We automate machining cells for our customers and keep them running afterwards. We need a multi-station gantry robot that carries parts overhead from machine to machine, turns them and sets them down.

1. Quantity: 20 a year, built to order.
2. Work: 100 kg including our jaws, up to 400 mm square, held at two opposite ends. Part and jaws together are 540 mm long. The centre of mass may lie 100 mm off the gripping line. Our jaws bolt on with eight M10 on a 200 mm circle.
3. Travel: 5.0 m along, 1.5 m across and 1.0 m of lift. The lowest gripping height is 1.45 m above the floor or less.
4. Turning: 180° either way about the vertical, 90° either way about the gripping line.
5. Speed: 1 m/s along and across, 0.4 m/s lifting, 60°/s about the vertical, 45°/s about the gripping line.
6. Placing: repeatable within ±1 mm.
7. Room: 10 x 4 m of floor, 4.7 m under the roof, 6 t in all. A feed table 2,800 mm long must stand on the floor in line with the right-hand supports, near the front end.
8. Transport: no rigid piece longer than 4.5 m.
9. Duty: two shifts in coolant mist and chips, with no daily greasing.
10. Supply: 380 V three-phase, at most 8 kW of motors; 6 bar air through an ISO 6150 B coupling.
11. Safety: the work must neither fall nor be dropped if power or air fails or a hose bursts.
12. Price: EUR 90,000 each, without the control cabinet.
13. The maker is a general machine builder. It mills, turns, grinds, saws, cuts and bends sheet, cuts gears and welds, and it buys in castings, forgings, extrusions, mouldings, plating, heat treatment and catalogue drives.

## Design

**What moves, and how hard it stops**

1. I estimate 490 kg for the last lifting stage with fork and work, 580 kg with the middle stage, 970 kg with the carriage and 1,570 kg with the bridge. The drives' peak forces stop the bridge at 4,500 / 1,570 = 2.9 m/s² and the carriage at 3,400 / 970 = 3.5 m/s². The brakes stop the lift from 0.4 m/s in 34 mm, on average at 0.4² / (2 x 0.034) = 2.4 m/s². Their peak is higher, because they take time to engage, and must be measured before the jaws are designed.
2. With the carriage at one side, one runway carries 970 x 0.78 + 300 = 1,060 kg, or 10.4 kN.

**Six legs and a roof at 4.7 m**

3. Six legs stand in two rows of three, 3,640 mm apart along each row. Each runway is a 150 x 300 mm box with 8 mm walls. Its sag is 10,400 x 3,640³ / (48 x 210,000 x 7.7e7) = 0.6 mm. Four legs would double the span and multiply the sag by eight, to about 5 mm.
4. The box is two bent channels welded together. A rolled tube would cost less welding, but the threaded backing plates for the tray brackets must go inside before the box closes.
5. Each runway is spliced at the middle leg, which keeps the halves to 3,865 mm for transport.
6. The first right-hand leg has a short foot with no brace toward the feed table. That leaves 2,830 mm between floor plates; full feet would leave 2,580 mm.
7. The bridge has two 150 x 200 mm beams with the mast between them. With a single beam the mast would hang at least 295 mm to one side and its moving stages alone would twist it with 580 x 9.81 x 0.295 = 1.7 kN m. Each of the two beams sags about 0.6 mm.
8. A one-piece mast guided at the deck, 4,060 mm up, would reach 5,060 mm after a 1 m lift. The lift therefore telescopes in two stages of 600 mm, and nothing rises above 4,226 mm.

**A lift that holds without power**

9. A 32 x 10 ball screw lifts the middle stage. Its tip turns a hollow 50 x 10 screw that lifts the last stage equally. Chains would also couple the stages, but a broken chain drops one.
10. The two nuts carry 5.7 and 4.8 kN. Together they ask 10,500 x 0.01 / 2π = 16.7 N m at the screw. A 32 N m spring brake sits on the screw itself, so it holds without the belt. A tooth sensor drops it if the belt fails.
11. Chromed C45 tubes take the bending. At full reach a carriage stop puts up to 490 x 3.5 x 2.08 = 3.6 kN m into the 140/116 mm tube, which is 25 MPa. The 100/75 mm tube below it sees 490 x 3.5 x 1.43 = 2.5 kN m, or 37 MPa. Normalised C45 yields at 275 MPa or more.
12. Round tubes can turn inside one another, so rods and hollow struts around them take the twist.

**Force asked and force given**

| Axis | Needed | Rated drive | Carried by |
|---|---|---|---|
| Along | 1,570 kg x 0.8 m/s² = 1.26 kN | two 1 kW motors, 8:1, 1.5 kN | three size 35 blocks a side |
| Across | 970 x 0.8 = 0.78 kN | 1.5 kW, 8:1, 1.15 kN | four size 30 blocks |
| Lift | 10.5 kN | 3 kW, 40:24 belt, 12.7 kN | first nut, 47 kN dynamic |
| Swivel | 43 kg m² (estimate) to 60°/s in 0.5 s = 90 N m | 0.75 kW, 95:1, 190 N m | slewing ring, 370 mm track |
| Tilt | 100 x 9.81 x 0.1 = 98 N m | 0.75 kW, 121:1, 350 N m | 412 N m reducer with output bearing |
| Clamp | 100 kg x √(12.2² + 3.5² + 2.9²) = 1.3 kN of friction, with all three axes stopping at once | 80 mm cylinder, 2.7 kN; 0.6 x 2 x 2.7 = 3.2 kN with dry rubber-faced jaws | two 25 mm rods; the fork's legs take the push |

13. Only one disc is driven. The other idles on taper rollers and follows the work, which saves a motor and reducer.
14. The discs stand 567 mm apart open and 517 mm closed, so the 540 mm work has 27 mm to enter and 23 mm of stroke in reserve.
15. Check valves on the cylinder's own ports keep the grip if air or a hose fails.
16. The fork stays within a 520 mm radius and passes the legs with at least 45 mm to spare at the side buffers.

**Lines, chips and oil**

17. Energy chains serve the three straight axes. Inside the slewing ring, cables and hose lie in two and a half loose turns that wind and unwind. A pawl stops the swivel at 185° either way.
18. Blocks and flanged bushes have wipers, and gearboxes are sealed. Three lubricators feed blocks, racks and screws.

**Making 20 a year**

- Frame, bridge, carriage and fork: S235 cut by laser or sawn, bent and welded. This needs no patterns or special dies. Rail seats and block lanes are ground after welding, because welding distorts them. The seats have no shoulder, so rails are set to a straightedge.
- Stage plates: laser-cut, with bores and sockets milled in one set-up.
- Housings, guides and pistons: turned C45. Guide-band grooves are finished to the measured tube and strip.
- Guide, corner and clamp rods and struts: hardened ground shaft. Tie rods and mast tubes: C45, turned and chromed, the tubes also ground.
- Discs: laser-cut C45, bored on the mill. Strut sleeves: stainless tube. Tilt housing: turned aluminium.
- Bought: motors, gearboxes, rails, racks, screws, bearings, slewing ring, brake, cylinder and chains.

**Putting it up and looking after it**

1. Anchor the floor plates, then stand and level the legs.
2. Lift on the runway halves, splice them and bolt on the end ties.
3. Lay the runways' rails and racks and lower the bridge, then lay the bridge's own and lower the carriage with the mast's deck bolted on.
4. Screw the top bearing housing to the deck. Build the rest of the screw cylinder on a bench, lift it into the housing from below and screw its outer tube to it, then add the upper bearing, lock nut and seal from above. Lowering the cylinder whole from above would take about 5.1 m of headroom, even with the cylinder retracted. Add cage, middle stage, wrist, belt and brake.
5. Bolt on the finished fork, then fit chains and cables. Test the brakes and the two-channel stop circuit.

For service, lower the mast onto its buffers before removing the screw brake.

**Check against the brief**

- Quantity: met; no piece needs its own tooling beyond drilling jigs and a welding mandrel.
- Work, 100 kg, 100 mm off line: met by the tilt drive, 98 of 350 N m. The grip assumes a friction of 0.6 and must also pass those 98 N m, which a stop raises to 130 N m or more, through the driven jaw; it is to be tested with the real jaws in coolant. Oily rubber may give only 0.2, and 0.2 x 2 x 2.7 = 1.1 kN falls short of the 1.3 kN: the jaws must hold the work by shape, with pockets or pins that fit the 27 mm of entry. Size: met, a corner reaches at most 283 + 100 = 383 mm from the gripping line, and the fork's ribs lie 520 mm above it. Jaw pattern: met, eight M10 on 200 mm.
- Travel between stop switches: met, 5,840 along, 1,660 across, 1,110 lift. Lowest grip: met, 1,275 mm.
- Turning: met, ±180° and ±90°.
- Speeds: met within the motors' rated speeds. Along and across take 318 x 8 = 2,550 of 2,980 rpm, lifting 1,200 x 40 / 24 = 2,000 of 2,000, swivel 10 x 95 = 950 of 2,980 and tilt 7.5 x 121 = 908 of 1,790. Across, switches 330 mm ahead of the buffers cut the speed to 250 mm/s, which leaves the middle 1,060 mm for full speed. At the rated 1,150 / 970 = 1.19 m/s², going from 0.25 to 1 m/s and back takes 2 x (1² - 0.25²) / (2 x 1.19) = 0.79 m of it. The outer 220 mm at each end of the 1.5 m stay slow, which the cycle time must allow for; the buyer has still to be asked whether it does.
- Placing ±1 mm: to be tested. Band play alone gives 0.02 / 145 x (2,080 + 1,430) = ±0.5 mm at full reach. The play of racks, gearboxes, slewing ring and bushes must be added to it before release.
- Room: met, 8.34 x 3.64 m (8.65 x 3.69 m with the supply plug and air coupling on the floor) and 4,226 mm high. Headroom to fit or change the screw cylinder in place: met. It goes up from below into its top bearing housing, and upper bearing, lock nut, seal, pulley, bell and brake follow from above. The brake's 120 mm screws reach highest, 4,220 + 126 = 4,346 mm. Deck and strut sleeves, 710 mm tall, must clear the bridge's rails together with the carriage: 3,840 + 710 = 4,550 mm. The lifting gear must still be checked against the 150 mm left. Feed table: met, 30 mm to spare.
- Mass: 4.6 t estimated without the cabinet; to be weighed.
- Transport: met, 3,865 mm.
- Two shifts without daily greasing: to be tested; the mast's guide bands have no wipers against chips. Outer and middle guide need wiper rings, which aren't in the model yet. No lubricator feeds the swivel's teeth or the struts, so their greasing interval must be worked out.
- Supply: met, 8.0 kW; air coupling as asked.
- Load holding: missed until the jaws hold the work by shape, because oily work could slip out of flat ones. Brake torque is 1.9 times the load; to be tested with the check valves.
- Price: not costed; suppliers' prices and shop hours must be added up against the EUR 90,000. Welded sheet steel, one driven disc and catalogue drives serve it.

**Trade-offs I accept**

- The guide bands stand only 145 mm apart at full reach, which saves height but causes the play above.
- At full reach, rated swivel torque twists the guide and corner rods by roughly half a degree. The fork must settle before it places work.
- The long chain's upper run spans 3.19 m against the 3.4 m ordered; check the supplier's load chart.
- The widest cable loop, 281 mm, has only 9 mm to spare in the slewing ring's bore. It must be tried from stop to stop, and shortened if it rubs.
- Gripping bends the drive leg outward by 2,700 x 345³ / (3 x 210,000 x 220,000) = 0.8 mm below its ribs, so positions must be taught with the work gripped.
- After a swivel runaway the bent pawl is replaced.
- The tilt reducer's dowel holes are drilled through its own flange, so a new reducer needs new holes.
- The tilt motor's 900 N m peak must be checked against the reducer's momentary rating.

**Jaws before work**

The model that follows ends at the discs; the jaws are the buyer's. Still to be worked out with the buyer, for each kind of work, are pockets or pins that carry at least the 1.3 kN and, in the same stop, 1,300 x 0.1 = 130 N m of tilt without friction. Until they hold the work by shape the robot must carry none, because it could slip.

design.py (build123d, millimetres) builds the pieces and their assembly, and ends with product, the parts list, where each made piece names the folder of its shop programs. Its other words: bodies: what moves as one, the first standing still; joins: how the copies of a body hold; joints: a tree, each at 0 in the pose drawn; stops: copies that meet at the end of a range; couples: gears, screws, belts and cables; followers: pushed along until they touch; cables: drawn only; order: each copy with the way it comes from, and how far; show: about six seconds of the product at work; stands: false if it is held, hung or bolted down; mounted: what a wall, door or bench holds; pushed: stays until it is moved on; carries: the load of its use; yearly: how many are made in a year; spec: the ratings, loads, sizes and flows of such a product; drives: what moves each axis; tools: tool points with their payload. Part 1 of 5:

FILE: design.py
"""Multi-stage gantry robot: six columns, a twin-beam bridge, a two-stage telescopic mast and a swivelling fork with two discs."""

import math
from collections import defaultdict

from build123d import *


# ---------------------------------------------------------------- Sizes
MAST_X, MAST_Y = 90, 1490
PAYLOAD = 100

# Feet. Across a row, sizes count from the column's middle, outward positive
ROW, BAY = 1500, 3640
FLOOR_W, FLOOR_L, FLOOR_T, FLOOR_SHORT = 480, 1060, 20, 280
BASE_W, BASE_L, BASE_T, BASE_SHORT, BASE_Z = 330, 910, 25, 220, 60
FOOT_OUT = 30  # both plates lie this far outward of the column
ANCHOR_D, ANCHOR_EDGE = 22, 45
STUD_X, STUD_Y, STUD_L = (-102, 162), (-390, -195, 0, 195, 390), 160
JACK_Y, JACK_L, FOOT_NUT = (-292, 292), 110, (30, 18)  # the short foot has no jack screws: it stands on a second nut on each stud

# Columns
COLUMN_W, COLUMN_L, COLUMN_WALL, COLUMN_R = 150, 280, 6, 15
COLUMN_HOLE, COLUMN_HOLE_Z = 80, 3045
BRACE_W, BRACE_DEEP, BRACE_L, BRACE_T, BRACE_R, BRACE_LEAN = 116, 120, 1215, 4, 4, 12
BRACE_TIP = 12  # the brace ends blunt
STRIP_FROM, STRIP_L = 24, 680
RIB_T, RIB_LAND, GUSSET_Y, END_GUSSET_Y, MIDDLE_GUSSET_Y, HEAD_RIB_X = 15, 12, 115, 192, 440, 45
FOOT_GUSSET, INNER_GUSSET, HEAD_GUSSET, END_RIB, MIDDLE_RIB = (115, 395), (58, 395), (125, 195), (75, 200), (250, 230)
HEAD_Z, HEAD_T, PAD_T = 3165, 20, 25
HEAD_W, HEAD_OUT, END_HEAD_L, MIDDLE_HEAD_L = 296, 62, 440, 960
END_BOLTS = [(150, -175), (150, 0), (150, 175), (-25, -185), (-25, 185)]
MIDDLE_BOLTS = [(150, 170), (150, 340), (-40, 200), (-40, 340)]
END_JACK, MIDDLE_JACK, JOINT_JACK, PAD_JACK_L = (110, 0), (150, 255), (150, 0), 80  # screws that level the runways

# Runways: two bent shells make each box beam
RUNWAY_L, RUNWAY_W, RUNWAY_H, RUNWAY_T, RUNWAY_R = 3840, 150, 300, 8, 10
RUNWAY_Z = HEAD_Z + HEAD_T + PAD_T
RUNWAY_MID, RUNWAY_TOP = RUNWAY_Z + RUNWAY_H / 2, RUNWAY_Z + RUNWAY_H
WINDOW, WINDOW_AT, WINDOW_R, LINER_WALL, LINER_R, LINER_PLAY = (200, 100), (1650, 2225), 8, 5, 10, 0.4  # each window is lined with a length of hollow section
HAND_HOLE, HAND_HOLE_AT = (340, 165), (230, 3625)
SPLICE, SPLICE_T, SPLICE_Y, SPLICE_Z = (280, 160), 12, (40, 105), (-52, 0, 52)
SPLICE_BACKER = (110, 140, 15)  # tapped plates inside the runways
STOP_W, STOP_NECK, STOP_H, STOP_SHOULDER, STOP_T = 180, 160, 420, 290, 25
BUFFER_D, BUFFER_L, BUFFER_STUD, SPACER_W, X_SPACER = 60, 70, 18, 60, 120
STRIKER, STRIKER_T, STRIKER_BOLTS, STRIKER_SINK = 70, 15, [(-20, -10), (20, -10)], 9  # pads on trucks and carriage that take a buffer's whole face
TIE, TIE_WALL, TIE_R, TIE_L, TIE_Z, VENT = 100, 5, 10, 3140, 3355, 6
TIE_PLATE, TIE_PLATE_T, TIE_BOLTS, TIE_RIB_T, TIE_RIB = (160, 260), 20, (70, 190), 10, (88, 80)

# Rails and racks. Across a beam, sizes count from its middle, outward positive
# The seats for rails and racks, and lanes for the blocks under trucks and carriage, are ground flat after welding
# The seats are too long for the mill, so they have no shoulder: a rail is set to a straightedge, and its rack to the rail with a gauge
SEAT_W, X_SEAT_T, Y_SEAT_T, BLOCK_LANE, GRINDING_STOCK = 130, 15.5, 12.5, 80, 0.5
RAIL_OUT, RAIL_PITCH, RAIL_SINK, X_RAIL_Y = 25, 80, 12, 80
X_RAIL = dict(length=7480, holes=94, w=34, h=29, waist=25, top=55, gap=7.5, block_w=70, block_l=112, steel=80, bolts=50, deep=12)  # profile rail 35
Y_RAIL = dict(length=2680, holes=34, w=28, h=26, waist=20.5, top=45, gap=6, block_w=60, block_l=97, steel=70, bolts=40, deep=11)  # profile rail 30
MODULE, PINION_TEETH, PINION_W, BACKLASH = 3, 20, 33, 0.2
RACK, RACK_LINE, RACK_BACK, RACK_HOLE, RACK_PITCH, RACK_SINK = 29, 26, -45, 10, 120, 9
X_RACK, Y_RACK = dict(teeth=806, holes=64), dict(teeth=306, holes=24)
PINION_R = MODULE * PINION_TEETH / 2
PINION_OUT = RACK_BACK - RACK_LINE - PINION_R
# Two switches, one behind the other, run onto a long dog at each end of X and Y. The first, 330 ahead of the buffers, cuts the speed to 250 mm/s; the second, 30 ahead, stops the axis
# From 1000 mm/s the drives stop X in 175 and Y in 140
DOG, DOG_BOLTS, DOG_SINK, SLOW_AHEAD, LIMIT_AHEAD = (440, 20, 25), 2 * RACK_PITCH, 8, 330, 30  # the screw heads lie flush with the face that the switches see
X_DOG_OUT, Y_DOG_OUT, SENSOR_GAP, SENSOR_L = -28, RACK_BACK - RACK_HOLE, 2, 65  # the near beam has no rack, and its dogs use the rack's holes
OILER_OUT, X_OILER_Y, Y_OILER_X = RACK_BACK - RACK_LINE, -800, 228  # brushes that oil the racks

# Cable trays and energy chains
TRAY_OUT, TRAY_W, TRAY_T, TRAY_R, TRAY_FLOOR, TRAY_HIGH, TRAY_LOW, TRAY_HOLE_Y = 245, 190, 3, 3, 62, 135, 90, 50
X_BRACKETS, Y_BRACKETS, X_TRAY_Z, Y_TRAY_Z = (-3530, -1980, -660, 660, 1980, 3260), (-1320, 0, 1320), 3347, 3700
NEAR_TRAY, MAIN_TRAY, LOW_TRAY = (-3555, -661), (-659, 1979), (1981, 3285)
ARM_L, ARM_W, ARM_H, ARM_HOLES = 280, 50, 30, 13
ARM_FOOT, ARM_FOOT_T, ARM_BOLTS, ARM_RIB, ARM_RIB_T = (140, 80), 10, 100, (24, 60), 6
ARM_BACKER = (130, 40, 12)  # tapped plates inside the beams
CHAIN_INSIDE, CHAIN_R, CHAIN_END = 130, 125, (60, 8)
LOW_LINK = dict(h=50, pitch=62, side=10, bar=(28, 4, 5), kg_per_m=2)  # Y and Z
HIGH_LINK = dict(h=80, pitch=90, side=17, bar=(28, 7, 5), kg_per_m=4)  # X, whose upper run carries itself from the truck to the bend
CHAIN_COMB, COMB_CABLE_Z = (25, 8, 4), 25  # the teeth that the cables are tied to, and the cables' height over the bracket's seat
X_HEADROOM = 70  # the left motor's cable passes this far over the X chain, clear of its camber
CHAIN_ANCHOR = -260  # from the middle of the main tray
X_LOOP, Y_LOOP, Z_LOOP = -1300, 480, 2270
X_TOW_Y, X_REST_Y, Y_TOW_X, TOW_T, X_TOW, Y_TOW = -440, 340, -230, 8, (225, 170), (345, 110)
Z_CHAIN_X, Z_CHAIN_Y, Z_CHAIN_TOP, Z_CHAIN_END = 20, -820, 3870, 2370

# Bridge. Along the runways, sizes count from the mast
TRUCK_Z = RUNWAY_TOP + X_SEAT_T + X_RAIL["top"]
TRUCK_X, TRUCK_Y, TRUCK_T, X_BLOCKS = (-170, 110), (-900, 590), 20 - GRINDING_STOCK, (-530, 0, 530)
BEAM_L, BEAM_W, BEAM_H, BEAM_T, BEAM_R, BEAM_Y = 3200, 150, 200, 6, 8, 385
BEAM_Z = TRUCK_Z + TRUCK_T
BEAM_MID, BEAM_TOP = BEAM_Z + BEAM_H / 2, BEAM_Z + BEAM_H
BEAM_WINDOW, BEAM_WINDOW_X, BEAM_PORT, BEAM_PORT_X, BEAM_CAP_T = (170, 75), 290, 40, 1480, 5
BEAM_GUSSET, BEAM_GUSSET_T, BEAM_GUSSET_X, BEAM_GUSSET_HOLE = (105, 185), 10, (1400, 1590), (34, 40, 50)
Y_STOP, Y_STOP_T = (120, 110), 20
Y_SEAT_L = BEAM_L - 2 * Y_STOP_T  # the stop plates are welded to the ends of the ground seat, which takes the buffers' moment
Y_REACH = 860  # the mast meets the buffers here: the fork sweeps a radius of 520 and passes the columns with 45 to spare
X_DRIVE_Y, X_SENSOR_Y = -680, -720
DRIVE_PLATE, DRIVE_PLATE_T, DRIVE_BOLTS, SLOT_PLAY, DRIVE_PORT = (130, 184), 15, (92, 146), 6, 104
STAND, STAND_T, STAND_AT, PUMP_BOLTS, PUMP_Z = (110, 260), 8, (50, -820), 80, 235
PUMP, TANK_H, PUMP_EAR = (100, 70, 75), 110, (30, 4)
BOX, BOX_EAR, BOX_BOLTS, BOX_SOCKETS, BRIDGE_BOX_AT = (110, 110, 60), (20, 4), 130, (6, 17, 25), (30, 145)

# Carriage
CARRIAGE_Z = BEAM_TOP + Y_SEAT_T + Y_RAIL["top"]
CARRIAGE, CARRIAGE_T, MAST_WELL, Y_BLOCK_X, Y_DRIVE_X = (920, 900), 20 - GRINDING_STOCK, (480, 460), 390, 366
CARRIAGE_TOP = CARRIAGE_Z + CARRIAGE_T
WALL_T, SIDE_WALL, SIDE_WALL_Y, SIDE_HOLE, CROSS_WALL_X, CROSS_HOLE = 20, (570, 190), 350, (60, 110, 128), 260, (90, 280)
MOTOR_NOTCH, CARRIAGE_STAND_Z = (175, 170), 3690
HANGER_T, HANGER_FROM, HANGER_TO, HANGER_DROP, HANGER_H, HANGER_KNEE = 12, -385, -900, 70, 75, -480
BOX_PLATE, BOX_PLATE_T, BOX_PLATE_Z, CARRIAGE_BOX_AT = (245, 250), 8, 3630, (95, 90)

# Mast. From where it stands, each stage can rise STAGE_UP and sink STAGE_DOWN to its buffers, and squeeze them by OVERRUN before metal meets
STAGE_UP, STAGE_DOWN, OVERRUN = 560, 40, 6
DECK_Z, DECK, STAGE_T, DECK_BOLT_Y = 4060, (560, 440), 20, (-190, -125, 125, 190)
DECK_TOP = DECK_Z + STAGE_T
STAGE, STAGE_R, CAGE_Z, MIDDLE_Z, WRIST_Z = (460, 440), 20, 3300, 2690, 2080
CORNER, CAGE_OPENING = (364, 344), 330
SLEEVE_D, SLEEVE_WALL, SLEEVE_Z = 50, 3, 3370
STRUT_D, STRUT_BORE, STRUT_TOP, STRUT_NOSE = 40, 22, 3440, 31
STRUT_NUT = dict(bore=35, nut=(52, 9))  # KMK7 under the middle plate
CORNER_ROD_D, WRAPPED_BUSH = 20, (23, 25)
TIE_ROD_D, TIE_ROD_STEM, TIE_ROD_R, RING_T, CAGE_RING_Z, CAGE_RING, CAGE_RING_CORNER = 30, 20, 190, 15, 3390, 380, 218
GUIDE_ROD_D, GUIDE_ROD_R, ROD_RING_Z, ROD_RING = 25, 125, 2790, (320, 190)
ROD_SOCKET, TUBE_SOCKET = 8, 3  # rods and middle tube stand in sockets, which are milled in one set-up with their plate's bores
BUSH_40 = dict(shaft=40, d=60, length=80, flange=96, t=13, circle=78, screw=8)  # flanged plain bush in the sizes of LMF40; its liner bears the strut's end moment
BUSH_25 = dict(shaft=25, d=40, length=59, flange=62, t=8, circle=51, screw=5)  # flanged plain bush in the sizes of LMF25, on the guide rods and the clamp rods
OUTER_TUBE, MIDDLE_TUBE, INNER_TUBE, TUBE_TAP, TUBE_SINK = (180, 150), (140, 116), (100, 75), 20, 7
BREATHER, BREATHER_Z = 10, 4040  # four holes in the outer tube
# Each moving tube runs in a guide below and on a piston above, 185 apart as it stands. Both carry a bronze-filled PTFE band
GUIDE_T, GUIDE_SEAT, BAND_W, BAND_T, BAND_LAND, LAND_PLAY = 20, 11, 25, 1.5, 3, 0.6
BAND_PLAY = 0.04  # on the bare tube, whose chrome takes half of it; each groove is finished to suit its measured strip and tube
BAND_ROOM = 2 * BAND_T + BAND_PLAY
PISTON_LIP, PISTON_SKIRT, INNER_PISTON_H = 8, 105, 141
RUNNING_PLAY, FIT_PLAY, LARGE_FIT_PLAY, BEARING_GRIP, SEAT_GRIP = 0.1, 0.04, 0.1, 0.03, 0.015
BUMPER_D, BUMPER_H, BUMPER_Y = 25, 30, 195  # bumpers end the rise
MAST_BUFFER, MAST_BUFFER_CIRCLE = dict(d=50, high=40, thread=10), 254  # four hard buffers under the rod ring end the descent and carry the mast at rest
SWITCH_BOSS, Z_SWITCH_AHEAD = (18, 14), (30, 15)  # two switches look at a strut through its sleeve; from 200 mm/s downward the brakes stop it in 17
OIL_CUP, OIL_CUP_ROOM, OIL_CUP_FLANGE, OIL_CUP_SPIGOT = (70, 45), (58, 35), (104, 8), 25

# Two-stage ball screw, its brake and its belt drive
# The first nut (47 kN dynamic) and the upper bearing carry 5.7 kN, the second nut 4.8 kN; turning both screws under that takes 17 N m
LEAD = 10
FIRST_SCREW, FIRST_SCREW_Z, DRIVE_HEAD, SPLINE = 32, 3308, (22, 40), (6, 2)
FIRST_NUT = dict(bore=32, d=50, length=90, flange=80, t=12, circle=65, screw=8, count=6, sink=0)
SECOND_SCREW, SECOND_BORE, SECOND_SCREW_Z = 50, 33, 2630
SECOND_NUT = dict(bore=50, d=75, length=93, flange=104, t=16, circle=87.5, screw=6, count=12, sink=TUBE_SINK)
INNER_TUBE_TOP, MIDDLE_TUBE_TOP = MIDDLE_Z + GUIDE_SEAT + STAGE_DOWN + OVERRUN, 3460
SCREW_HEAD_Z, SCREW_HEAD, SCREW_HEAD_PILOT = 3338, (103, 42), (80, 3)
NUT_CARRIER_H, NUT_CARRIER_ROOM, CARRIER_CIRCLE, CARRIER_SPIGOT, CARRIER_TRAY = 116, (70, 20), 91, 5, (108, 20)
TOP_BEARING_Z, TOP_PILOT, TOP_FLANGE, TOP_CIRCLE, TOP_H = 4064, (190, 6), (230, 12), 210, 52
OIL_PORT_Z, OIL_PORT_ANGLE, OIL_FITTING = 4103, -15, (10, 16, 6)
BEARING_25 = dict(bore=25, d=62, t=18.25, cup=13, angle=29, web=5, nut=(38, 9))  # 31305 with lock nut KMK5
BEARING_30 = dict(bore=30, d=55, t=17, cup=13, angle=15, web=6, nut=(45, 9))  # 32006 with lock nut KMK6
BEARING_45 = dict(bore=45, d=75, t=20, cup=15.5, angle=15, web=5, nut=(65, 11))  # 32009 with lock nut KMK9
SECOND_BEARING_Z, TOP_SEAL = SCREW_HEAD_Z + 1, (50, 62, 7)
BELT_PITCH, BELT_TEETH, BELT_W, BELT_BACK, BELT_LAND, BELT_TOOTH = 8, 120, 30, 1.5, 0.7, (2.6, 1.4, 3.2)  # HTD 8M
SMALL_PULLEY, LARGE_PULLEY, PULLEY_Z, PULLEY_W, PULLEY_RIM, PULLEY_SEAT, PULLEY_HUB = 24, 40, 4118, 34, 3, 19, 45
PULLEY_SKIRT, PULLEY_BOSS = (42, 10), 30
BELL, BELL_Z, BELL_BORE, BELL_T, BELL_HOLE, BELL_SLOT, BELL_SLOT_Y, TOOTH_SENSOR_ANGLE = (150, 55), 4110, 114, 10, 44, (16, 43), 47, 168
BRAKE = dict(d=148, length=55, circle=132, sleeve=11, disc=10, plate=8, gap=0.3, hub=42, hub_l=25, gland=(12, 16, 36))  # spring brake 32 N m
MOTOR_PLATE_X, MOTOR_PLATE_W, MOTOR_PLATE_T, MOTOR_PLATE_BOLTS = (-430, -190), 190, 15, [(x, y) for x in (-258, -218) for y in (-70, 70)]
TENSION_LUG, TENSION_LUG_Y, TENSION_GAP, TENSION_NUT = (24, 22, 12), 82, 8, (13, 6.8)  # two screws push the motor plate off the deck's edge
GUARD_X, GUARD_W, GUARD_H, GUARD_T, GUARD_R, GUARD_RELIEF, STANDOFF_H = (-410, 115), 224, 58, 2, 2, 12, 85
STANDOFFS = [(x, y) for x in (-160, 88) for y in (-88, 88)]

# Servo motors and right-angle gearboxes
MOTOR_130 = dict(frame=130, spigot=110, circle=145, screw=8, bolt=25, flange=12)
MOTOR_80 = dict(frame=80, spigot=70, circle=90, screw=6, bolt=20, flange=8)
X_MOTOR = dict(MOTOR_130, name="X", length=190, shaft=22, out=50, shoulder=6, plug=120)
Y_MOTOR = dict(MOTOR_130, name="Y", length=215, shaft=22, out=50, shoulder=6, plug=120)
Z_MOTOR = dict(MOTOR_130, name="Z", length=300, shaft=24, out=64, shoulder=6, plug=140)
C_MOTOR = dict(MOTOR_80, name="C", length=185, shaft=19, out=35, shoulder=4, plug=125)
GEARBOX_FLANGE, GEARBOX_T, GEARBOX_D, GEARBOX_BOSS, GEARBOX_BOLTS, GEARBOX_SHAFT, GEARBOX_REACH = 115, 12, 110, (90, 38), 92, 25, 130
X_GEARBOX = dict(motor=X_MOTOR, high=100, drop=91, seat=PINION_W, ratio=8)
Y_GEARBOX = dict(motor=Y_MOTOR, high=100, drop=81, seat=PINION_W, ratio=8)
C_GEARBOX = dict(motor=C_MOTOR, high=240, drop=95, seat=50, ratio=25)
END_WASHER, WASHER = (32, 4), (20, 10.5, 2)
PLUG_D, PLUG_L, PLUG_THREAD, SOCKET_H = 28, 55, 23, (10, 12)

# Wrist
WRIST_W, WRIST_Y, WRIST_PORT, WRIST_PORT_AT = 440, (-415, 215), 60, (34, -104)
LOOP_TURNS, LOOP_Z, LOOP_CORNERS = 2.5, (2040, 1985), 12  # slack inside the slewing ring: unwound by half a turn, the widest loop is 281 across
CHAIN_ARM_Y, CHAIN_ARM_W, CHAIN_ARM_T, CHAIN_ARM_R, CHAIN_ARM_LOW, CHAIN_ARM_HIGH, CHAIN_ARM_POST = (-900, -330), 80, 6, 8, 45, 310, 160
CHAIN_ARM_BOLTS = [(204, -350), (204, -393)]
SLEW_MODULE, SLEW_TEETH, SLEW_PINION = 5, 95, 25
SLEW_Z, SLEW_TEETH_Z, SLEW_OUTER_TOP, SLEW_INNER_Z = 1985, 2005, 2058, 2015
SLEW_BORE, SLEW_RACE, SLEW_HUB, SLEW_INNER_CIRCLE, SLEW_OUTER_CIRCLE, SLEW_BOLTS = 290, 370, 450, 325, 415, 12
C_DRIVE_Y = -SLEW_MODULE * (SLEW_TEETH + SLEW_PINION) / 2
SLEW_PIN, SHORT_PIN, LONG_PIN, STOP_PIN_DEEP = 10, 30, 60, 40  # dowels hold the ring to the wrist plate, and so the mesh, and the fork to the ring
SLEW_PIN_ANGLE, SLEW_PIN_DEEP, SLEW_PIN_SLOT = 15, 20, 2  # each ring is ordered with one hole and one slot for its dowels
# A hardened pin on the outer ring pushes a pawl aside until its tail meets a dowel: the swivel stops at 185 degrees either way
PAWL_ARM, PAWL_HUB, PAWL_TIP, PAWL_T, PAWL_R, PAWL_ANGLE, PAWL_SWING, PAWL_REST = 60, 26, 16, 10 - GRINDING_STOCK, 255, -120, 35, 55
PAWL_SCREW, PAWL_SHOULDER = (16, 7, 13), 10  # the pawl is ground thinner than the shoulder is long, so that it swings free
PAWL_TAPER = math.degrees(math.asin((PAWL_HUB - PAWL_TIP) / 2 / PAWL_ARM))
PINION_GUARD_Y, PINION_GUARD_W, PINION_GUARD_H, PINION_GUARD_PORT, PINION_STANDOFFS = (-376, -237), 152, 86, 18, [(x, y) for x in (-64, 64) for y in (-360, -255)]
SWIVEL_RING_T = 25 - GRINDING_STOCK  # the slewing ring's seat is welded to the fork and then ground flat
FORK_TOP, FORK_T, FORK_SPAN, FORK_W, FORK_PORT, SWIVEL_RING_BORE = SLEW_Z - SWIVEL_RING_T, 20, 730, 330, 90, 376
FORK_RIB_T, FORK_RIB_Y, FORK_RIB_BAR, FORK_RIB_LEG, FORK_RIB_R = 15, 145, 125, (55, 300), 20
TILT_Z, LEG_PORT, LEG_PORT_Z, LEG_KNEE, LEG_WAIST, LEG_EARS, LEG_BOSS = 1295, 32, 570, 345, (170, 190), (310, 84), 170
DISC_D, DISC_T, DISC_PILOT, DISC_CIRCLE, DISC_SINK, DISC_HOLE, DISC_HOLE_CIRCLE, TOOL_CIRCLE = 430, 15, 40, 70, 9, 36, 344, 200
REDUCER_FLANGE, REDUCER_SPIGOT, REDUCER_OUTPUT, REDUCER_CIRCLE, REDUCER_RATIO = (190, 24), (160, 45), (125, 60), 175, 121
DOWEL = (6, 24)  # their holes in the leg are drilled and reamed through the reducer's flange
TILT_HOUSING, TILT_HOUSING_ROOM, TILT_HOUSING_CIRCLE, TILT_HOUSING_EDGE = (290, 80), 34, 258, 6
FLAT_MOTOR = dict(frame=170, flange=35, d=150, length=44, circle=200, shaft=19, out=34)
CLAMP_FACE, CLAMP_STROKE, CLAMP_ROD_Y, CLAMP_ROD_L = 257, 50, 110, 206
SPINDLE_FLANGE, SPINDLE_PILOT, SEAL = (90, 10), 8, (35, 52, 7)
YOKE_AT, YOKE, YOKE_T, IDLER, IDLER_CIRCLE, IDLER_CAP_T, IDLER_CAP_ROOM, IDLER_BOSS = 284, (270, 50), 15, (100, 42), 80, 17, (56, 11), (30, 34)
CYLINDER_BORE, CYLINDER, CYLINDER_BOLTS, PISTON_ROD, PISTON_OUT, PISTON_STUD, PISTON_PORT = 80, (96, 104), 72, 20, 10, 20, 34  # ISO 21287
VALVE, VALVE_X, VALVE_BOLTS, FORK_BOX_X = (40, 120, 30), 290, 70, -110
CYLINDER_PORT, PORT_THREAD, SLOT_SENSOR, T_SLOT = 9, (10, 8), (8, 6, 80), (5.3, 1.5, 6.5, 4.5)
LOCK_BLOCK, LOCK_INLETS, LOCK_GAUGE, PRESSURE_SWITCH = (36, 24), (30, 49), 71, (22, 48)  # check valves on the cylinder's own ports

# Stop button, earth, grommets, the plug for the cabinet and the coupling for the air line
STOP_BUTTON_Z, STOP_BOX, STOP_BOX_BOLTS = 1450, (68, 68, 52), 84
FLOOR_PLUG, FLOOR_PLUG_AT = (180, 110, 56), (-1790, 4420)
COUPLING, COUPLING_NOSE, COUPLING_GROOVE, COUPLING_BORE, COUPLING_X = (16, 24), (11.8, 24), (8.2, 10, 4), 5.5, -125  # ISO 6150 B, size 12
EARTH_Z, LUG, LUG_BARREL = 320, (12, 2), (8, 14, 30)
GROMMET_WALL, GROMMET_RIM, GROMMET_LIP, GROMMET_T = 3, 4, 1.5, 2
SERVO_CABLE, BUS_CABLE, EARTH_LEAD, HOSE, LEAD_D, OIL_LINE, LANE, LANES = 12, 8, 7, 8, 5, 4, 14, 9
BUNDLE, BUNDLE_X = {"tilt": (SERVO_CABLE, 0, 215), "air": (HOSE, 11, 190), "bus": (BUS_CABLE, 20, 170)}, 108  # what crosses the wrist plate: diameter, place, loop
GRIP, GRIP_AT, GRIP_BOLTS = (62, 20, 18), (116, -280), 48

# Metric threads: pitch, clearance hole, socket head diameter, key size
PITCH = {4: 0.7, 5: 0.8, 6: 1, 8: 1.25, 10: 1.5, 12: 1.75, 16: 2, 20: 2.5}
CLEAR = {4: 4.5, 5: 5.5, 6: 6.6, 8: 9, 10: 11, 12: 13.5, 16: 17.5, 20: 24}
HEAD_D = {4: 7, 5: 8.5, 6: 10, 8: 13, 10: 16, 12: 18, 16: 24}
KEY = {4: 3, 5: 4, 6: 5, 8: 6, 10: 8, 12: 10, 16: 14}
FINE, LEAD_IN = 1.5, 0.5

LOW, HIGH = (Align.CENTER, Align.CENTER, Align.MIN), (Align.CENTER, Align.CENTER, Align.MAX)
UP, DOWN, RIGHT, LEFT, AWAY, NEAR = (0, 0, 1), (0, 0, -1), (1, 0, 0), (-1, 0, 0), (0, 1, 0), (0, -1, 0)


# ---------------------------------------------------------------- Patterns and features
def grid(w, h, x=0, y=0):
    return [(x + i * w / 2, y + j * h / 2) for i in (-1, 1) for j in (-1, 1)]


def ring(circle, count, start=0, x=0, y=0):
    turns = [math.radians(start + 360 * k / count) for k in range(count)]
    return [(x + circle / 2 * math.cos(t), y + circle / 2 * math.sin(t)) for t in turns]


def row_of(count, pitch):
    return [(k - (count - 1) / 2) * pitch for k in range(count)]


def polar(r, turn):
    return r * math.cos(math.radians(turn)), r * math.sin(math.radians(turn))


def middle(span):
    return (span[0] + span[1]) / 2


def length(span):
    return span[1] - span[0]


def at(x=0, y=0, z=0, way=UP, along=None):
    """A place whose z points along way and whose x points along."""
    return Plane((x, y, z), x_dir=along or (AWAY if way[0] else RIGHT), z_dir=way).location


def radial(r, turn, z):
    """A place on a round piece's side, whose z points outward."""
    return at(*polar(r, turn), z, (*polar(1, turn), 0), UP)


def holes(d, points):
    """Round holes in the open sketch."""
    with Locations(*points):
        Circle(d / 2, mode=Mode.SUBTRACT)


def slots(d, points):
    """Adjusting slots along x in the open sketch."""
    with Locations(*points):
        SlotCenterToCenter(SLOT_PLAY, d, mode=Mode.SUBTRACT)


def bore(d, depth, places):
    """Flat-bottomed holes in the open part, sunk from each place."""
    with Locations(*places):
        Cylinder(d / 2, depth, align=HIGH, mode=Mode.SUBTRACT)


def tap(d, depth, places):
    """Blind tapped holes: the thread, and the tap drill three pitches deeper."""
    bore(d, depth, places)
    bore(round(d - PITCH[d] + 0.01, 1), depth + 3 * PITCH[d], places)


def sunk(d, depth, through, places):
    """Clearance holes for cap screws, counterbored to a depth."""
    bore(CLEAR[d], through, places)
    bore(HEAD_D[d] + 1, depth, places)


def on(z, points, way=UP):
    return [at(x, y, z, way) for x, y in points]


def turned(outline):
    """The half section of a round piece from (diameter, z, chamfer) corners."""
    with BuildSketch(Plane.XZ) as section:
        Polygon(*[(d / 2, z) for d, z, *_ in outline], align=None)
        for d, z, edge in [corner for corner in outline if len(corner) == 3]:
            chamfer(section.vertices().sort_by_distance((d / 2, z, 0))[0], edge)
    return section.sketch


def channel(width, depth, t, r):
    """The section of a bent channel across x: its web lies on z = 0."""
    with BuildSketch(Plane.YZ) as section:
        with Locations((0, depth)):
            RectangleRounded(width, 2 * depth, r + t)
            RectangleRounded(width - 2 * t, 2 * depth - 2 * t, r, mode=Mode.SUBTRACT)
        with Locations((0, depth / 2)):
            Rectangle(width, depth, mode=Mode.INTERSECT)
    return section.sketch


def angle(floor, wall, t, r):
    """The section of a bent angle across x: its heel is at the origin, its floor runs to +y."""
    with BuildSketch(Plane.YZ) as section:
        with Locations((floor, wall)):
            RectangleRounded(2 * floor, 2 * wall, r + t)
            RectangleRounded(2 * floor - 2 * t, 2 * wall - 2 * t, r, mode=Mode.SUBTRACT)
        with Locations((floor / 2, wall / 2)):
            Rectangle(floor, wall, mode=Mode.INTERSECT)
    return section.sketch


def gear(module, teeth):
    """An involute spur gear's outline with a tooth on +x."""
    pitch, base = module * teeth / 2, module * teeth / 2 * math.cos(math.radians(20))
    involute = lambda r: math.tan(math.acos(min(base / r, 1))) - math.acos(min(base / r, 1))
    root, tip = pitch - 1.25 * module, pitch + module
    start = max(base, root)
    radii = ([root] if root < base else []) + [start + (tip - start) * k / 4 for k in range(5)]
    flank = [(r, (math.pi * module - BACKLASH) / 4 / pitch + involute(pitch) - involute(r)) for r in radii]
    tooth = [(r, -a) for r, a in flank] + flank[::-1]
    with BuildSketch() as outline:
        Polygon(*[(r * math.cos(a + k * math.tau / teeth), r * math.sin(a + k * math.tau / teeth)) for k in range(teeth) for r, a in tooth], align=None)
    return outline.sketch


def key_size(shaft):
    """DIN 6885: the key's width and how far it stands out."""
    return (6, 2.5) if shaft <= 22 else (8, 3)


def keyed_bore(shaft):
    """A hub's bore and keyway in the open sketch."""
    w, out = key_size(shaft)
    Circle((shaft + FIT_PLAY) / 2, mode=Mode.SUBTRACT)
    with Locations((shaft / 2, 0)):
        Rectangle(2 * out + 0.6, w + FIT_PLAY, mode=Mode.SUBTRACT)


def fitted_key(shaft, z0, z1):
    """The key that comes fitted in a bought shaft, in the open part."""
    w, out = key_size(shaft)
    with Locations((shaft / 2, 0, (z0 + z1) / 2)):
        Box(2 * out, w, abs(z1 - z0))


FLOOR_ANCHORS = lambda reach: [(FOOT_OUT + s * (FLOOR_W / 2 - ANCHOR_EDGE), y) for s in (-1, 1) for y in (ANCHOR_EDGE - FLOOR_L / 2, reach - ANCHOR_EDGE)]
STUDS = lambda reach: [(x, y) for x in STUD_X for y in STUD_Y if y < reach]
JACKS = [(x, y) for x in STUD_X for y in JACK_Y]
CORNERS = grid(*CORNER)
TIE_RODS, GUIDE_RODS = ring(2 * TIE_ROD_R, 4, 45), ring(2 * GUIDE_ROD_R, 4, 45)
GRIP_SCREWS = [(GRIP_AT[0] + s * GRIP_BOLTS / 2, GRIP_AT[1]) for s in (-1, 1)]
BUMPERS, MAST_BUFFERS = [(0, -BUMPER_Y), (0, BUMPER_Y)], ring(MAST_BUFFER_CIRCLE, 4)
TOP_SCREWS, BRAKE_SCREWS = ring(TOP_CIRCLE, 6, 30), ring(BRAKE["circle"], 3, 60)
CARRIER_SCREWS, CARRIER_DRAINS = ring(CARRIER_CIRCLE, 6, 30), ring(CARRIER_CIRCLE, 3)
INNER_DOWELS, OUTER_DOWELS = ring(SLEW_INNER_CIRCLE, 2, SLEW_PIN_ANGLE), ring(SLEW_OUTER_CIRCLE, 2, SLEW_PIN_ANGLE)
PAWL_PIVOT, STOP_PIN = polar(PAWL_R, PAWL_ANGLE), polar(SLEW_OUTER_CIRCLE / 2, PAWL_ANGLE + 180)
PAWL_PINS = [tuple(Vector(PAWL_PIVOT) + Vector(PAWL_REST, s * (PAWL_HUB + SLEW_PIN) / 2).rotate(Axis.Z, PAWL_ANGLE + s * (PAWL_SWING - PAWL_TAPER)))[:2] for s in (-1, 1)]
DECK_BOLTS = [(s * CROSS_WALL_X, y) for s in (-1, 1) for y in DECK_BOLT_Y]
CHAIN_BOLTS = [(0, -TRAY_HOLE_Y), (0, TRAY_HOLE_Y)]
CLAMP_RODS = [(-CLAMP_ROD_Y, 0), (CLAMP_ROD_Y, 0)]
SPLICE_BOLTS = [(y, z) for y in SPLICE_Y for z in SPLICE_Z]
X_BLOCK_BOLTS = [p for y in X_BLOCKS for p in grid(X_RAIL["bolts"], X_RAIL["bolts"], RAIL_OUT, y)]
Y_BLOCKS = grid(2 * Y_BLOCK_X, 2 * (BEAM_Y + RAIL_OUT))
Y_BLOCK_BOLTS = [p for x, y in Y_BLOCKS for p in grid(Y_RAIL["bolts"], Y_RAIL["bolts"], x, y)]
SENSOR_SPACING = SLOW_AHEAD - LIMIT_AHEAD
X_SENSORS, Y_SENSORS = [(X_DOG_OUT, X_SENSOR_Y + y) for y in row_of(2, SENSOR_SPACING)], [(x, -BEAM_Y - Y_DOG_OUT) for x in row_of(2, SENSOR_SPACING)]
X_ENDS = (X_SPACER + BUFFER_L + STRIKER_T - RUNWAY_L - TRUCK_Y[0], RUNWAY_L - BUFFER_L - STRIKER_T - TRUCK_Y[1])  # where the mast stands as the trucks meet the buffers
DOG_BEYOND = (DOG[0] + SENSOR_SPACING) / 2 - SLOW_AHEAD
X_DOGS, Y_DOGS = [end + X_SENSOR_Y + e * DOG_BEYOND for end, e in zip(X_ENDS, (-1, 1))], [s * (Y_REACH + DOG_BEYOND) for s in (-1, 1)]
Y_SPACER = BEAM_L / 2 - Y_STOP_T - BUFFER_L - STRIKER_T - CARRIAGE[0] / 2 - Y_REACH
Y_DRIVE_AT, Y_OILER = (Y_DRIVE_X, BEAM_Y + PINION_OUT), (Y_OILER_X, BEAM_Y + OILER_OUT)
X_OILER = (OILER_OUT, X_OILER_Y)
BRIDGE_BOX_BOLTS = [(BRIDGE_BOX_AT[0] + s * BOX_BOLTS / 2, BRIDGE_BOX_AT[1]) for s in (-1, 1)]
X_TRAY_DROP, Y_TRAY_DROP = RUNWAY_MID - X_TRAY_Z + ARM_H / 2, BEAM_MID - Y_TRAY_Z + ARM_H / 2
MAIN_TRAY_HOLES = [ARM_HOLES, abs(CHAIN_ANCHOR), Y_BRACKETS[-1] - ARM_HOLES]
NEAR_TRAY_HOLES = [y + s * ARM_HOLES - middle(NEAR_TRAY) for y in X_BRACKETS[:2] for s in (-1, 1)]
LOW_TRAY_HOLES = [X_BRACKETS[-1] + s * ARM_HOLES - middle(LOW_TRAY) for s in (-1, 1)]
Z_INNER_FACE, Z_OUTER_FACE = Z_CHAIN_X - CHAIN_R + LOW_LINK["h"] / 2, Z_CHAIN_X + CHAIN_R + LOW_LINK["h"] / 2
X_CHAIN_ANCHOR = middle(MAIN_TRAY) + CHAIN_ANCHOR
X_CHAIN = (X_CHAIN_ANCHOR - X_LOOP, MAST_Y + X_TOW_Y - X_LOOP)
Y_CHAIN = (Y_LOOP - CHAIN_ANCHOR, Y_LOOP - MAST_X - Y_TOW_X)
Z_CHAIN = (Z_CHAIN_END - Z_LOOP, Z_CHAIN_TOP - Z_LOOP)
NUT_CARRIER_Z, BRAKE_Z, PULLEY_SHOULDER = SCREW_HEAD_Z + SCREW_HEAD[1], BELL_Z + BELL[1], TOP_BEARING_Z + TOP_H
FIRST_SCREW_TOP, SMALL_PULLEY_FACE = BRAKE_Z + BRAKE["hub_l"] - 1, DECK_TOP + Z_MOTOR["out"] + 1
FIRST_NUT_Z, SECOND_NUT_Z = NUT_CARRIER_Z + NUT_CARRIER_H - CARRIER_TRAY[1], INNER_TUBE_TOP + PISTON_LIP
OUTER_TUBE_TOP, MIDDLE_TUBE_Z, ROD_Z = DECK_TOP - TOP_PILOT[1], MIDDLE_Z + STAGE_T - TUBE_SOCKET, WRIST_Z + STAGE_T - ROD_SOCKET
TIE_ROD_Z = CAGE_Z + STAGE_T - ROD_SOCKET + 1  # just short of its socket's floor, so that its screw clamps ring and spacer
Z_SWITCH_Z = (STRUT_TOP - STAGE_DOWN + Z_SWITCH_AHEAD[0], STRUT_TOP + STAGE_UP - Z_SWITCH_AHEAD[1])
GUIDE_BANDS = (OUTER_TUBE[1], MIDDLE_TUBE[0] + 2 * BAND_T, MIDDLE_TUBE[1], INNER_TUBE[0] + 2 * BAND_T)
BELT_FREE, BELT_STEP = (BELT_TEETH - (LARGE_PULLEY + SMALL_PULLEY) / 2) * BELT_PITCH, (LARGE_PULLEY - SMALL_PULLEY) * BELT_PITCH / math.tau
BELT_CENTRES = round((BELT_FREE + math.sqrt(BELT_FREE ** 2 - 8 * BELT_STEP ** 2)) / 4, 1)


def tube_screws(tube):
    return ring(sum(tube) / 2, 12)


def flange_screws(unit, points=((0, 0),)):
    return [p for x, y in points for p in ring(unit["circle"], 4, 45, x, y)]


def nut_screws(nut):
    return ring(nut["circle"], nut["count"])


def lying(d):
    """How high the middle of a cable lies over the wrist plate."""
    return GROMMET_T + 0.5 + d / 2


def pair_length(bearing):
    return 2 * bearing["t"] + bearing["web"]


# ---------------------------------------------------------------- Feet and columns
def floor_plate(reach, base_reach):
    with BuildPart() as plate:
        with BuildSketch():
            with Locations((FOOT_OUT, (reach - FLOOR_L / 2) / 2)):
                RectangleRounded(FLOOR_W, reach + FLOOR_L / 2, 10)
            holes(ANCHOR_D, FLOOR_ANCHORS(reach))
            holes(20, STUDS(base_reach))
        extrude(amount=FLOOR_T)
    return plate.part


def make_floor_plate():
    return floor_plate(FLOOR_L / 2, BASE_L / 2)


def make_short_floor_plate():
    return floor_plate(FLOOR_SHORT, BASE_SHORT)


def base_plate(reach, jacks=()):
    with BuildPart() as plate:
        with BuildSketch():
            with Locations((FOOT_OUT, (reach - BASE_L / 2) / 2)):
                RectangleRounded(BASE_W, reach + BASE_L / 2, 15)
            holes(CLEAR[20], STUDS(reach))
            if jacks:
                holes(20, jacks)
        extrude(amount=BASE_T)
    return plate.part


def make_base_plate():
    return base_plate(BASE_L / 2, JACKS)


def make_short_base_plate():
    return base_plate(BASE_SHORT)


def column_tube(tapped):
    foot = BASE_Z + BASE_T
    with BuildPart() as tube:
        with BuildSketch():
            RectangleRounded(COLUMN_W, COLUMN_L, COLUMN_R)
            RectangleRounded(COLUMN_W - 2 * COLUMN_WALL, COLUMN_L - 2 * COLUMN_WALL, COLUMN_R - COLUMN_WALL, mode=Mode.SUBTRACT)
        extrude(amount=HEAD_Z - foot)
        bore(COLUMN_HOLE, COLUMN_W, [at(COLUMN_W / 2, 0, COLUMN_HOLE_Z - foot, RIGHT)])
        if tapped:  # for the stop button and the earth lug
            bore(5, COLUMN_WALL, [at(s * STOP_BOX_BOLTS / 2, -COLUMN_L / 2, STOP_BUTTON_Z - foot, NEAR) for s in (-1, 1)])
            bore(6, COLUMN_WALL, [at(-COLUMN_W / 2, 0, EARTH_Z - foot, LEFT)])
    return tube.part


def make_column_tube():
    return column_tube(False)


def make_button_column_tube():
    return column_tube(True)


def brace_flange():
    """The side of a brace as (along, depth) corners: it stands flat on the base and lies flat on the column."""
    slope, knee = math.tan(math.radians(BRACE_LEAN)), BRACE_R + BRACE_T
    return [(0, knee), ((BRACE_DEEP - knee) * slope, BRACE_DEEP), (BRACE_L - (BRACE_DEEP - BRACE_TIP) / slope, BRACE_DEEP), (BRACE_L, BRACE_TIP)]


def make_brace():
    with BuildPart() as brace:
        extrude(channel(BRACE_W, BRACE_DEEP, BRACE_T, BRACE_R), amount=BRACE_L)
        with BuildSketch(Plane.XZ):
            Polygon((0, 0), (BRACE_L, 0), *brace_flange()[::-1], align=None)
        extrude(amount=BRACE_W, both=True, mode=Mode.INTERSECT)
    return brace.part


def flat(w, h, t, r=0, d=0, points=()):
    """A rectangular plate with one size of hole."""
    with BuildPart() as plate:
        with BuildSketch():
            RectangleRounded(w, h, r) if r else Rectangle(w, h)
            if d:
                holes(d, points)
        extrude(amount=t)
    return plate.part


def make_brace_strip():
    return flat(STRIP_L, BRACE_W - 2 * BRACE_T, BRACE_T)


def gusset(size, t, hole=None):
    w, h = size
    with BuildPart() as plate:
        with BuildSketch():
            Polygon((0, 0), (w, 0), (w, RIB_LAND), (RIB_LAND, h), (0, h), align=None)
            if hole:
                holes(hole[0], [hole[1:]])
        extrude(amount=t)
    return plate.part


def make_foot_gusset():
    return gusset(FOOT_GUSSET, RIB_T)


def make_inner_foot_gusset():
    return gusset(INNER_GUSSET, RIB_T)


def make_head_gusset():
    return gusset(HEAD_GUSSET, RIB_T)


def make_end_head_rib():
    return gusset(END_RIB, RIB_T)


def make_middle_head_rib():
    return gusset(MIDDLE_RIB, RIB_T)


def head_plate(y0, y1, t, d, bolts):
    with BuildPart() as plate:
        with BuildSketch():
            with Locations((HEAD_OUT, (y0 + y1) / 2)):
                RectangleRounded(HEAD_W, y1 - y0, 5)
            holes(d, bolts)
        extrude(amount=t)
    return plate.part


def make_end_head_plate():
    return head_plate(-END_HEAD_L / 2, END_HEAD_L / 2, HEAD_T, CLEAR[16], END_BOLTS)


def make_middle_head_plate():
    with BuildPart() as plate:
        add(head_plate(-MIDDLE_HEAD_L / 2, MIDDLE_HEAD_L / 2, HEAD_T, CLEAR[16], [(x, s * y) for x, y in MIDDLE_BOLTS for s in (-1, 1)]))
        bore(16, HEAD_T, on(HEAD_T, [JOINT_JACK]))
    return plate.part


# ---------------------------------------------------------------- Runways and ties
def make_end_pad():
    return head_plate(-END_HEAD_L / 2, END_HEAD_L / 2, PAD_T, 16, END_BOLTS + [END_JACK])


def make_middle_pad():
    return head_plate(0, MIDDLE_HEAD_L / 2, PAD_T, 16, MIDDLE_BOLTS + [MIDDLE_JACK])

def runway_shell(inner, brackets=(), drop=0):
    with BuildPart() as shell:
        extrude(channel(RUNWAY_H, RUNWAY_W / 2, RUNWAY_T, RUNWAY_R), amount=RUNWAY_L)
        with BuildSketch():
            with Locations(*[(y, 0) for y in WINDOW_AT]):
                RectangleRounded(WINDOW[0] + LINER_PLAY, WINDOW[1] + LINER_PLAY, LINER_R)
            if inner:
                with Locations(*[(y, 0) for y in HAND_HOLE_AT]):
                    RectangleRounded(*HAND_HOLE, WINDOW_R)
        extrude(amount=RUNWAY_T, mode=Mode.SUBTRACT)
        if not inner:
            bore(CLEAR[12], RUNWAY_T, on(RUNWAY_T, SPLICE_BOLTS))
        if brackets:
            bore(CLEAR[10], RUNWAY_T, on(RUNWAY_T, [(abs(y) + s * ARM_BOLTS / 2, drop) for y in brackets for s in (-1, 1)]))
    return shell.part


def make_inner_runway_shell():
    return runway_shell(True)


def make_outer_runway_shell():
    return runway_shell(False)


def make_near_tray_runway_shell():
    return runway_shell(False, X_BRACKETS[:3], X_TRAY_DROP)


def make_far_tray_runway_shell():
    return runway_shell(False, X_BRACKETS[3:], -X_TRAY_DROP)


def make_window_liner():
    with BuildPart() as liner:
        with BuildSketch():
            RectangleRounded(*WINDOW, LINER_R)
            RectangleRounded(WINDOW[0] - 2 * LINER_WALL, WINDOW[1] - 2 * LINER_WALL, LINER_R - LINER_WALL, mode=Mode.SUBTRACT)
        extrude(amount=RUNWAY_W)
    return liner.part


def seat(long, t, rail_holes, rack_holes, dogs=()):
    """The flat bar under rail and rack; it lies along x, outward is +y."""
    with BuildPart() as bar:
        with BuildSketch():
            Rectangle(long, SEAT_W)
            holes(8, [(x, RAIL_OUT) for x in row_of(rail_holes, RAIL_PITCH)])
            holes(8, [(x, RACK_BACK - RACK_HOLE) for x in row_of(rack_holes, RACK_PITCH)])
            if dogs:
                holes(8, [(x + u, X_DOG_OUT) for x in dogs for u in row_of(2, DOG_BOLTS)])
        extrude(amount=t)
    return bar.part


def make_runway_seat():
    """All four are alike, with the holes for both dogs."""
    return seat(RUNWAY_L, X_SEAT_T, RUNWAY_L // RAIL_PITCH, RUNWAY_L // RACK_PITCH, [y - math.copysign(RUNWAY_L / 2, y) for y in X_DOGS])


def make_limit_dog():
    with BuildPart() as dog:
        Box(*DOG, align=LOW)
        sunk(8, DOG_SINK, DOG[2], on(DOG[2], [(x, 0) for x in row_of(2, DOG_BOLTS)]))
    return dog.part


def make_striker_pad():
    with BuildPart() as pad:
        Box(STRIKER, STRIKER, STRIKER_T, align=LOW)
        sunk(8, STRIKER_SINK, STRIKER_T, on(STRIKER_T, STRIKER_BOLTS))
    return pad.part


def make_stop_plate():
    half = [(STOP_W / 2, 0), (STOP_W / 2, STOP_SHOULDER), (STOP_NECK / 2, STOP_SHOULDER + 15), (STOP_NECK / 2, STOP_H)]
    with BuildPart() as plate:
        with BuildSketch() as outline:
            Polygon(*half, *[(-x, y) for x, y in half[::-1]], align=None)
            fillet(outline.vertices().group_by(Axis.Y)[-1], 8)
            holes(16, grid(*TIE_BOLTS, 0, TIE_Z - RUNWAY_Z))
            holes(10, [(RAIL_OUT, BEAM_Z - RUNWAY_Z)])
        extrude(amount=STOP_T)
    return plate.part


def buffer_spacer(long):
    with BuildPart() as block:
        Box(SPACER_W, SPACER_W, long, align=LOW)
        tap(10, 22, [at(z=long)])
    return block.part


def make_runway_buffer_spacer():
    return buffer_spacer(X_SPACER)


def make_beam_buffer_spacer():
    return buffer_spacer(Y_SPACER)


def make_splice_plate():
    return flat(*SPLICE, SPLICE_T, 6, CLEAR[12], [(s * y, z) for y, z in SPLICE_BOLTS for s in (-1, 1)])


def make_splice_backer():
    return flat(*SPLICE_BACKER, 0, 12, [(y - middle(SPLICE_Y), z) for y, z in SPLICE_BOLTS])


def make_tie_tube():
    with BuildPart() as tube:
        with BuildSketch(Plane.YZ):
            RectangleRounded(TIE, TIE, TIE_R)
            RectangleRounded(TIE - 2 * TIE_WALL, TIE - 2 * TIE_WALL, TIE_R - TIE_WALL, mode=Mode.SUBTRACT)
        extrude(amount=TIE_L / 2, both=True)
        bore(VENT + 1, TIE_WALL, [at(z=-TIE / 2, way=DOWN)])  # vent
    return tube.part


def make_tie_plate():
    return flat(*TIE_PLATE, TIE_PLATE_T, 0, CLEAR[16], grid(*TIE_BOLTS))


def make_tie_cap():
    with BuildPart() as cap:
        with BuildSketch():
            Polygon((0, -TIE_PLATE[1] / 2), (RIB_LAND, -TIE_PLATE[1] / 2), (TIE, -TIE / 2), (TIE, TIE / 2), (RIB_LAND, TIE_PLATE[1] / 2), (0, TIE_PLATE[1] / 2), align=None)
        extrude(amount=TIE_RIB_T)
    return cap.part


def make_tie_rib():
    return gusset(TIE_RIB, TIE_RIB_T)


# ---------------------------------------------------------------- Cable trays
def make_bracket_foot():
    return flat(*ARM_FOOT, ARM_FOOT_T, 6, CLEAR[10], [(s * ARM_BOLTS / 2, 0) for s in (-1, 1)])


def make_bracket_backer():
    return flat(*ARM_BACKER, 0, 10, [(s * ARM_BOLTS / 2, 0) for s in (-1, 1)])


def make_bracket_arm():
    with BuildPart() as arm:
        Box(ARM_L, ARM_W, ARM_H, align=(Align.MIN, Align.CENTER, Align.MAX))
        tap(6, 14, on(0, grid(2 * TRAY_HOLE_Y, 2 * ARM_HOLES, TRAY_OUT - RUNWAY_W / 2 - ARM_FOOT_T)))
    return arm.part


def make_bracket_rib():
    return gusset(ARM_RIB, ARM_RIB_T)


def tray_side(span, wall, screws):
    with BuildPart() as side:
        extrude(angle(TRAY_FLOOR, wall, TRAY_T, TRAY_R), amount=length(span) / 2, both=True)
        bore(CLEAR[6], TRAY_T, on(TRAY_T, [(s * x, TRAY_W / 2 - TRAY_HOLE_Y) for x in screws for s in (-1, 1)]))
    return side.part


def make_main_tray_side():
    return tray_side(MAIN_TRAY, TRAY_HIGH, MAIN_TRAY_HOLES)


def make_near_tray_side():
    return tray_side(NEAR_TRAY, TRAY_HIGH, NEAR_TRAY_HOLES)


def make_low_tray_side():
    return tray_side(LOW_TRAY, TRAY_LOW, LOW_TRAY_HOLES)


# ---------------------------------------------------------------- Bridge
def truck_strikers(s):
    return [at(s * RAIL_OUT, y, TRUCK_T, way, along) for y, way, along in zip(TRUCK_Y, (NEAR, AWAY), (RIGHT, LEFT))]


def striker_screws(places):
    return [place * Pos(x, y) for place in places for x, y in STRIKER_BOLTS]


def truck_plate(s):
    """Outward is s along x; the guide blocks seat on z = 0, in a ground lane."""
    outward = lambda points: [(s * x, y) for x, y in points]
    with BuildPart() as plate:
        with BuildSketch(Plane.XY.offset(-GRINDING_STOCK)):
            with Locations((s * middle(TRUCK_X), middle(TRUCK_Y))):
                RectangleRounded(length(TRUCK_X), length(TRUCK_Y), 10)
            holes(CLEAR[8], outward(X_BLOCK_BOLTS))
            holes(DRIVE_PORT, outward([(PINION_OUT, X_DRIVE_Y)]))
            holes(10, outward(grid(*DRIVE_BOLTS, PINION_OUT, X_DRIVE_Y)))
            holes(12, outward([X_OILER]))
            if s < 0:
                holes(12, outward(X_SENSORS))
                holes(5, outward(BRIDGE_BOX_BOLTS))
        extrude(amount=TRUCK_T + GRINDING_STOCK)
        with Locations((s * RAIL_OUT, middle(TRUCK_Y))):
            Box(BLOCK_LANE, length(TRUCK_Y), GRINDING_STOCK, align=HIGH, mode=Mode.SUBTRACT)
        tap(8, 16, striker_screws(truck_strikers(s)))
    return plate.part


def make_left_truck_plate():
    return truck_plate(-1)


def make_right_truck_plate():
    return truck_plate(1)


def beam_shell(brackets=()):
    with BuildPart() as shell:
        extrude(channel(BEAM_H, BEAM_W / 2, BEAM_T, BEAM_R), amount=BEAM_L / 2, both=True)
        with BuildSketch():
            with Locations((-BEAM_WINDOW_X, 0), (BEAM_WINDOW_X, 0)):
                RectangleRounded(*BEAM_WINDOW, WINDOW_R)
            with Locations((-BEAM_PORT_X, 0), (BEAM_PORT_X, 0)):  # cable ports
                Circle(BEAM_PORT / 2)
        extrude(amount=BEAM_T, mode=Mode.SUBTRACT)
        if brackets:
            bore(CLEAR[10], BEAM_T, on(BEAM_T, [(x + s * ARM_BOLTS / 2, -Y_TRAY_DROP) for x in brackets for s in (-1, 1)]))
    return shell.part


def make_beam_shell():
    return beam_shell()


def make_tray_beam_shell():
    return beam_shell(Y_BRACKETS)


def make_beam_cap():
    return flat(BEAM_W, BEAM_H, BEAM_CAP_T, BEAM_R + BEAM_T)


def make_beam_gusset():
    return gusset(BEAM_GUSSET, BEAM_GUSSET_T, BEAM_GUSSET_HOLE)


def make_beam_seat():
    return seat(Y_SEAT_L, Y_SEAT_T, Y_RAIL["holes"], Y_RACK["holes"])


def make_beam_stop():
    return flat(*Y_STOP, Y_STOP_T)


def make_truck_tow_plate():
    return flat(*X_TOW, TOW_T, 0, CLEAR[6], [(TRAY_OUT - TRUCK_X[1] - X_TOW[0] / 2 + s * TRAY_HOLE_Y, 0) for s in (-1, 1)])


def make_pump_stand():
    return flat(*STAND, STAND_T, 0, 6, [(s * PUMP_BOLTS / 2, PUMP_Z - STAND[1] / 2) for s in (-1, 1)])


def make_drive_plate():
    with BuildPart() as plate:
        with BuildSketch():
            RectangleRounded(*DRIVE_PLATE, 8)
            Circle(GEARBOX_BOSS[0] / 2, mode=Mode.SUBTRACT)
            holes(8, grid(GEARBOX_BOLTS, GEARBOX_BOLTS))
            slots(CLEAR[10], grid(*DRIVE_BOLTS))
        extrude(amount=DRIVE_PLATE_T)
    return plate.part


# ---------------------------------------------------------------- Carriage
def carriage_strikers():
    return [at(s * CARRIAGE[0] / 2, e * BEAM_Y, CARRIAGE_T, (s, 0, 0), (0, s, 0)) for s in (-1, 1) for e in (-1, 1)]


def make_carriage_base():
    """The guide blocks seat on z = 0, in two ground lanes."""
    with BuildPart() as plate:
        with BuildSketch(Plane.XY.offset(-GRINDING_STOCK)):
            RectangleRounded(*CARRIAGE, 12)
            RectangleRounded(*MAST_WELL, 20, mode=Mode.SUBTRACT)
            with Locations((-CARRIAGE[0] / 2, 0)):
                RectangleRounded(2 * MOTOR_NOTCH[0], MOTOR_NOTCH[1], 15, mode=Mode.SUBTRACT)
            holes(CLEAR[8], Y_BLOCK_BOLTS)
            holes(DRIVE_PORT, [Y_DRIVE_AT])
            holes(10, grid(*DRIVE_BOLTS[::-1], *Y_DRIVE_AT))
            holes(12, Y_SENSORS + [Y_OILER])
        extrude(amount=CARRIAGE_T + GRINDING_STOCK)
        with Locations(*[(0, e * (BEAM_Y + RAIL_OUT)) for e in (-1, 1)]):
            Box(CARRIAGE[0], BLOCK_LANE, GRINDING_STOCK, align=HIGH, mode=Mode.SUBTRACT)
        tap(8, 16, striker_screws(carriage_strikers()))
    return plate.part


def make_carriage_side_wall():
    d, x, z = SIDE_HOLE
    return flat(*SIDE_WALL, WALL_T, 0, d, [(s * x, z - SIDE_WALL[1] / 2) for s in (-1, 1)])


def make_carriage_cross_wall():
    high = DECK_Z - CARRIAGE_TOP
    with BuildPart() as wall:
        with BuildSketch():
            Rectangle(2 * SIDE_WALL_Y, high)
            holes(CROSS_HOLE[0], [(s * CROSS_HOLE[1], 0) for s in (-1, 0, 1)])
        extrude(amount=WALL_T)
        tap(10, 24, [at(y, high / 2, WALL_T / 2, AWAY) for y in DECK_BOLT_Y])
    return wall.part


def make_carriage_tow_plate():
    return flat(*Y_TOW, TOW_T, 0, CLEAR[6], [(BEAM_Y + TRAY_OUT - SIDE_WALL_Y - WALL_T - Y_TOW[0] / 2 + s * TRAY_HOLE_Y, 0) for s in (-1, 1)])


def make_chain_hanger():
    with BuildPart() as plate:
        with BuildSketch():
            Polygon((HANGER_TO, -HANGER_DROP), (HANGER_KNEE - 120, -HANGER_DROP), (HANGER_KNEE, 0), (HANGER_FROM, 0), (HANGER_FROM, HANGER_H), (HANGER_KNEE, HANGER_H), (HANGER_TO, 20), align=None)
            holes(CLEAR[6], [(Z_CHAIN_Y + s * TRAY_HOLE_Y, Z_CHAIN_TOP - CARRIAGE_TOP) for s in (-1, 1)])
        extrude(amount=HANGER_T)
    return plate.part


def make_box_plate():
    x, z = CARRIAGE_BOX_AT
    return flat(*BOX_PLATE, BOX_PLATE_T, 8, 5, [(x - BOX_PLATE[0] / 2 + s * BOX_BOLTS / 2, z - BOX_PLATE[1] / 2) for s in (-1, 1)])
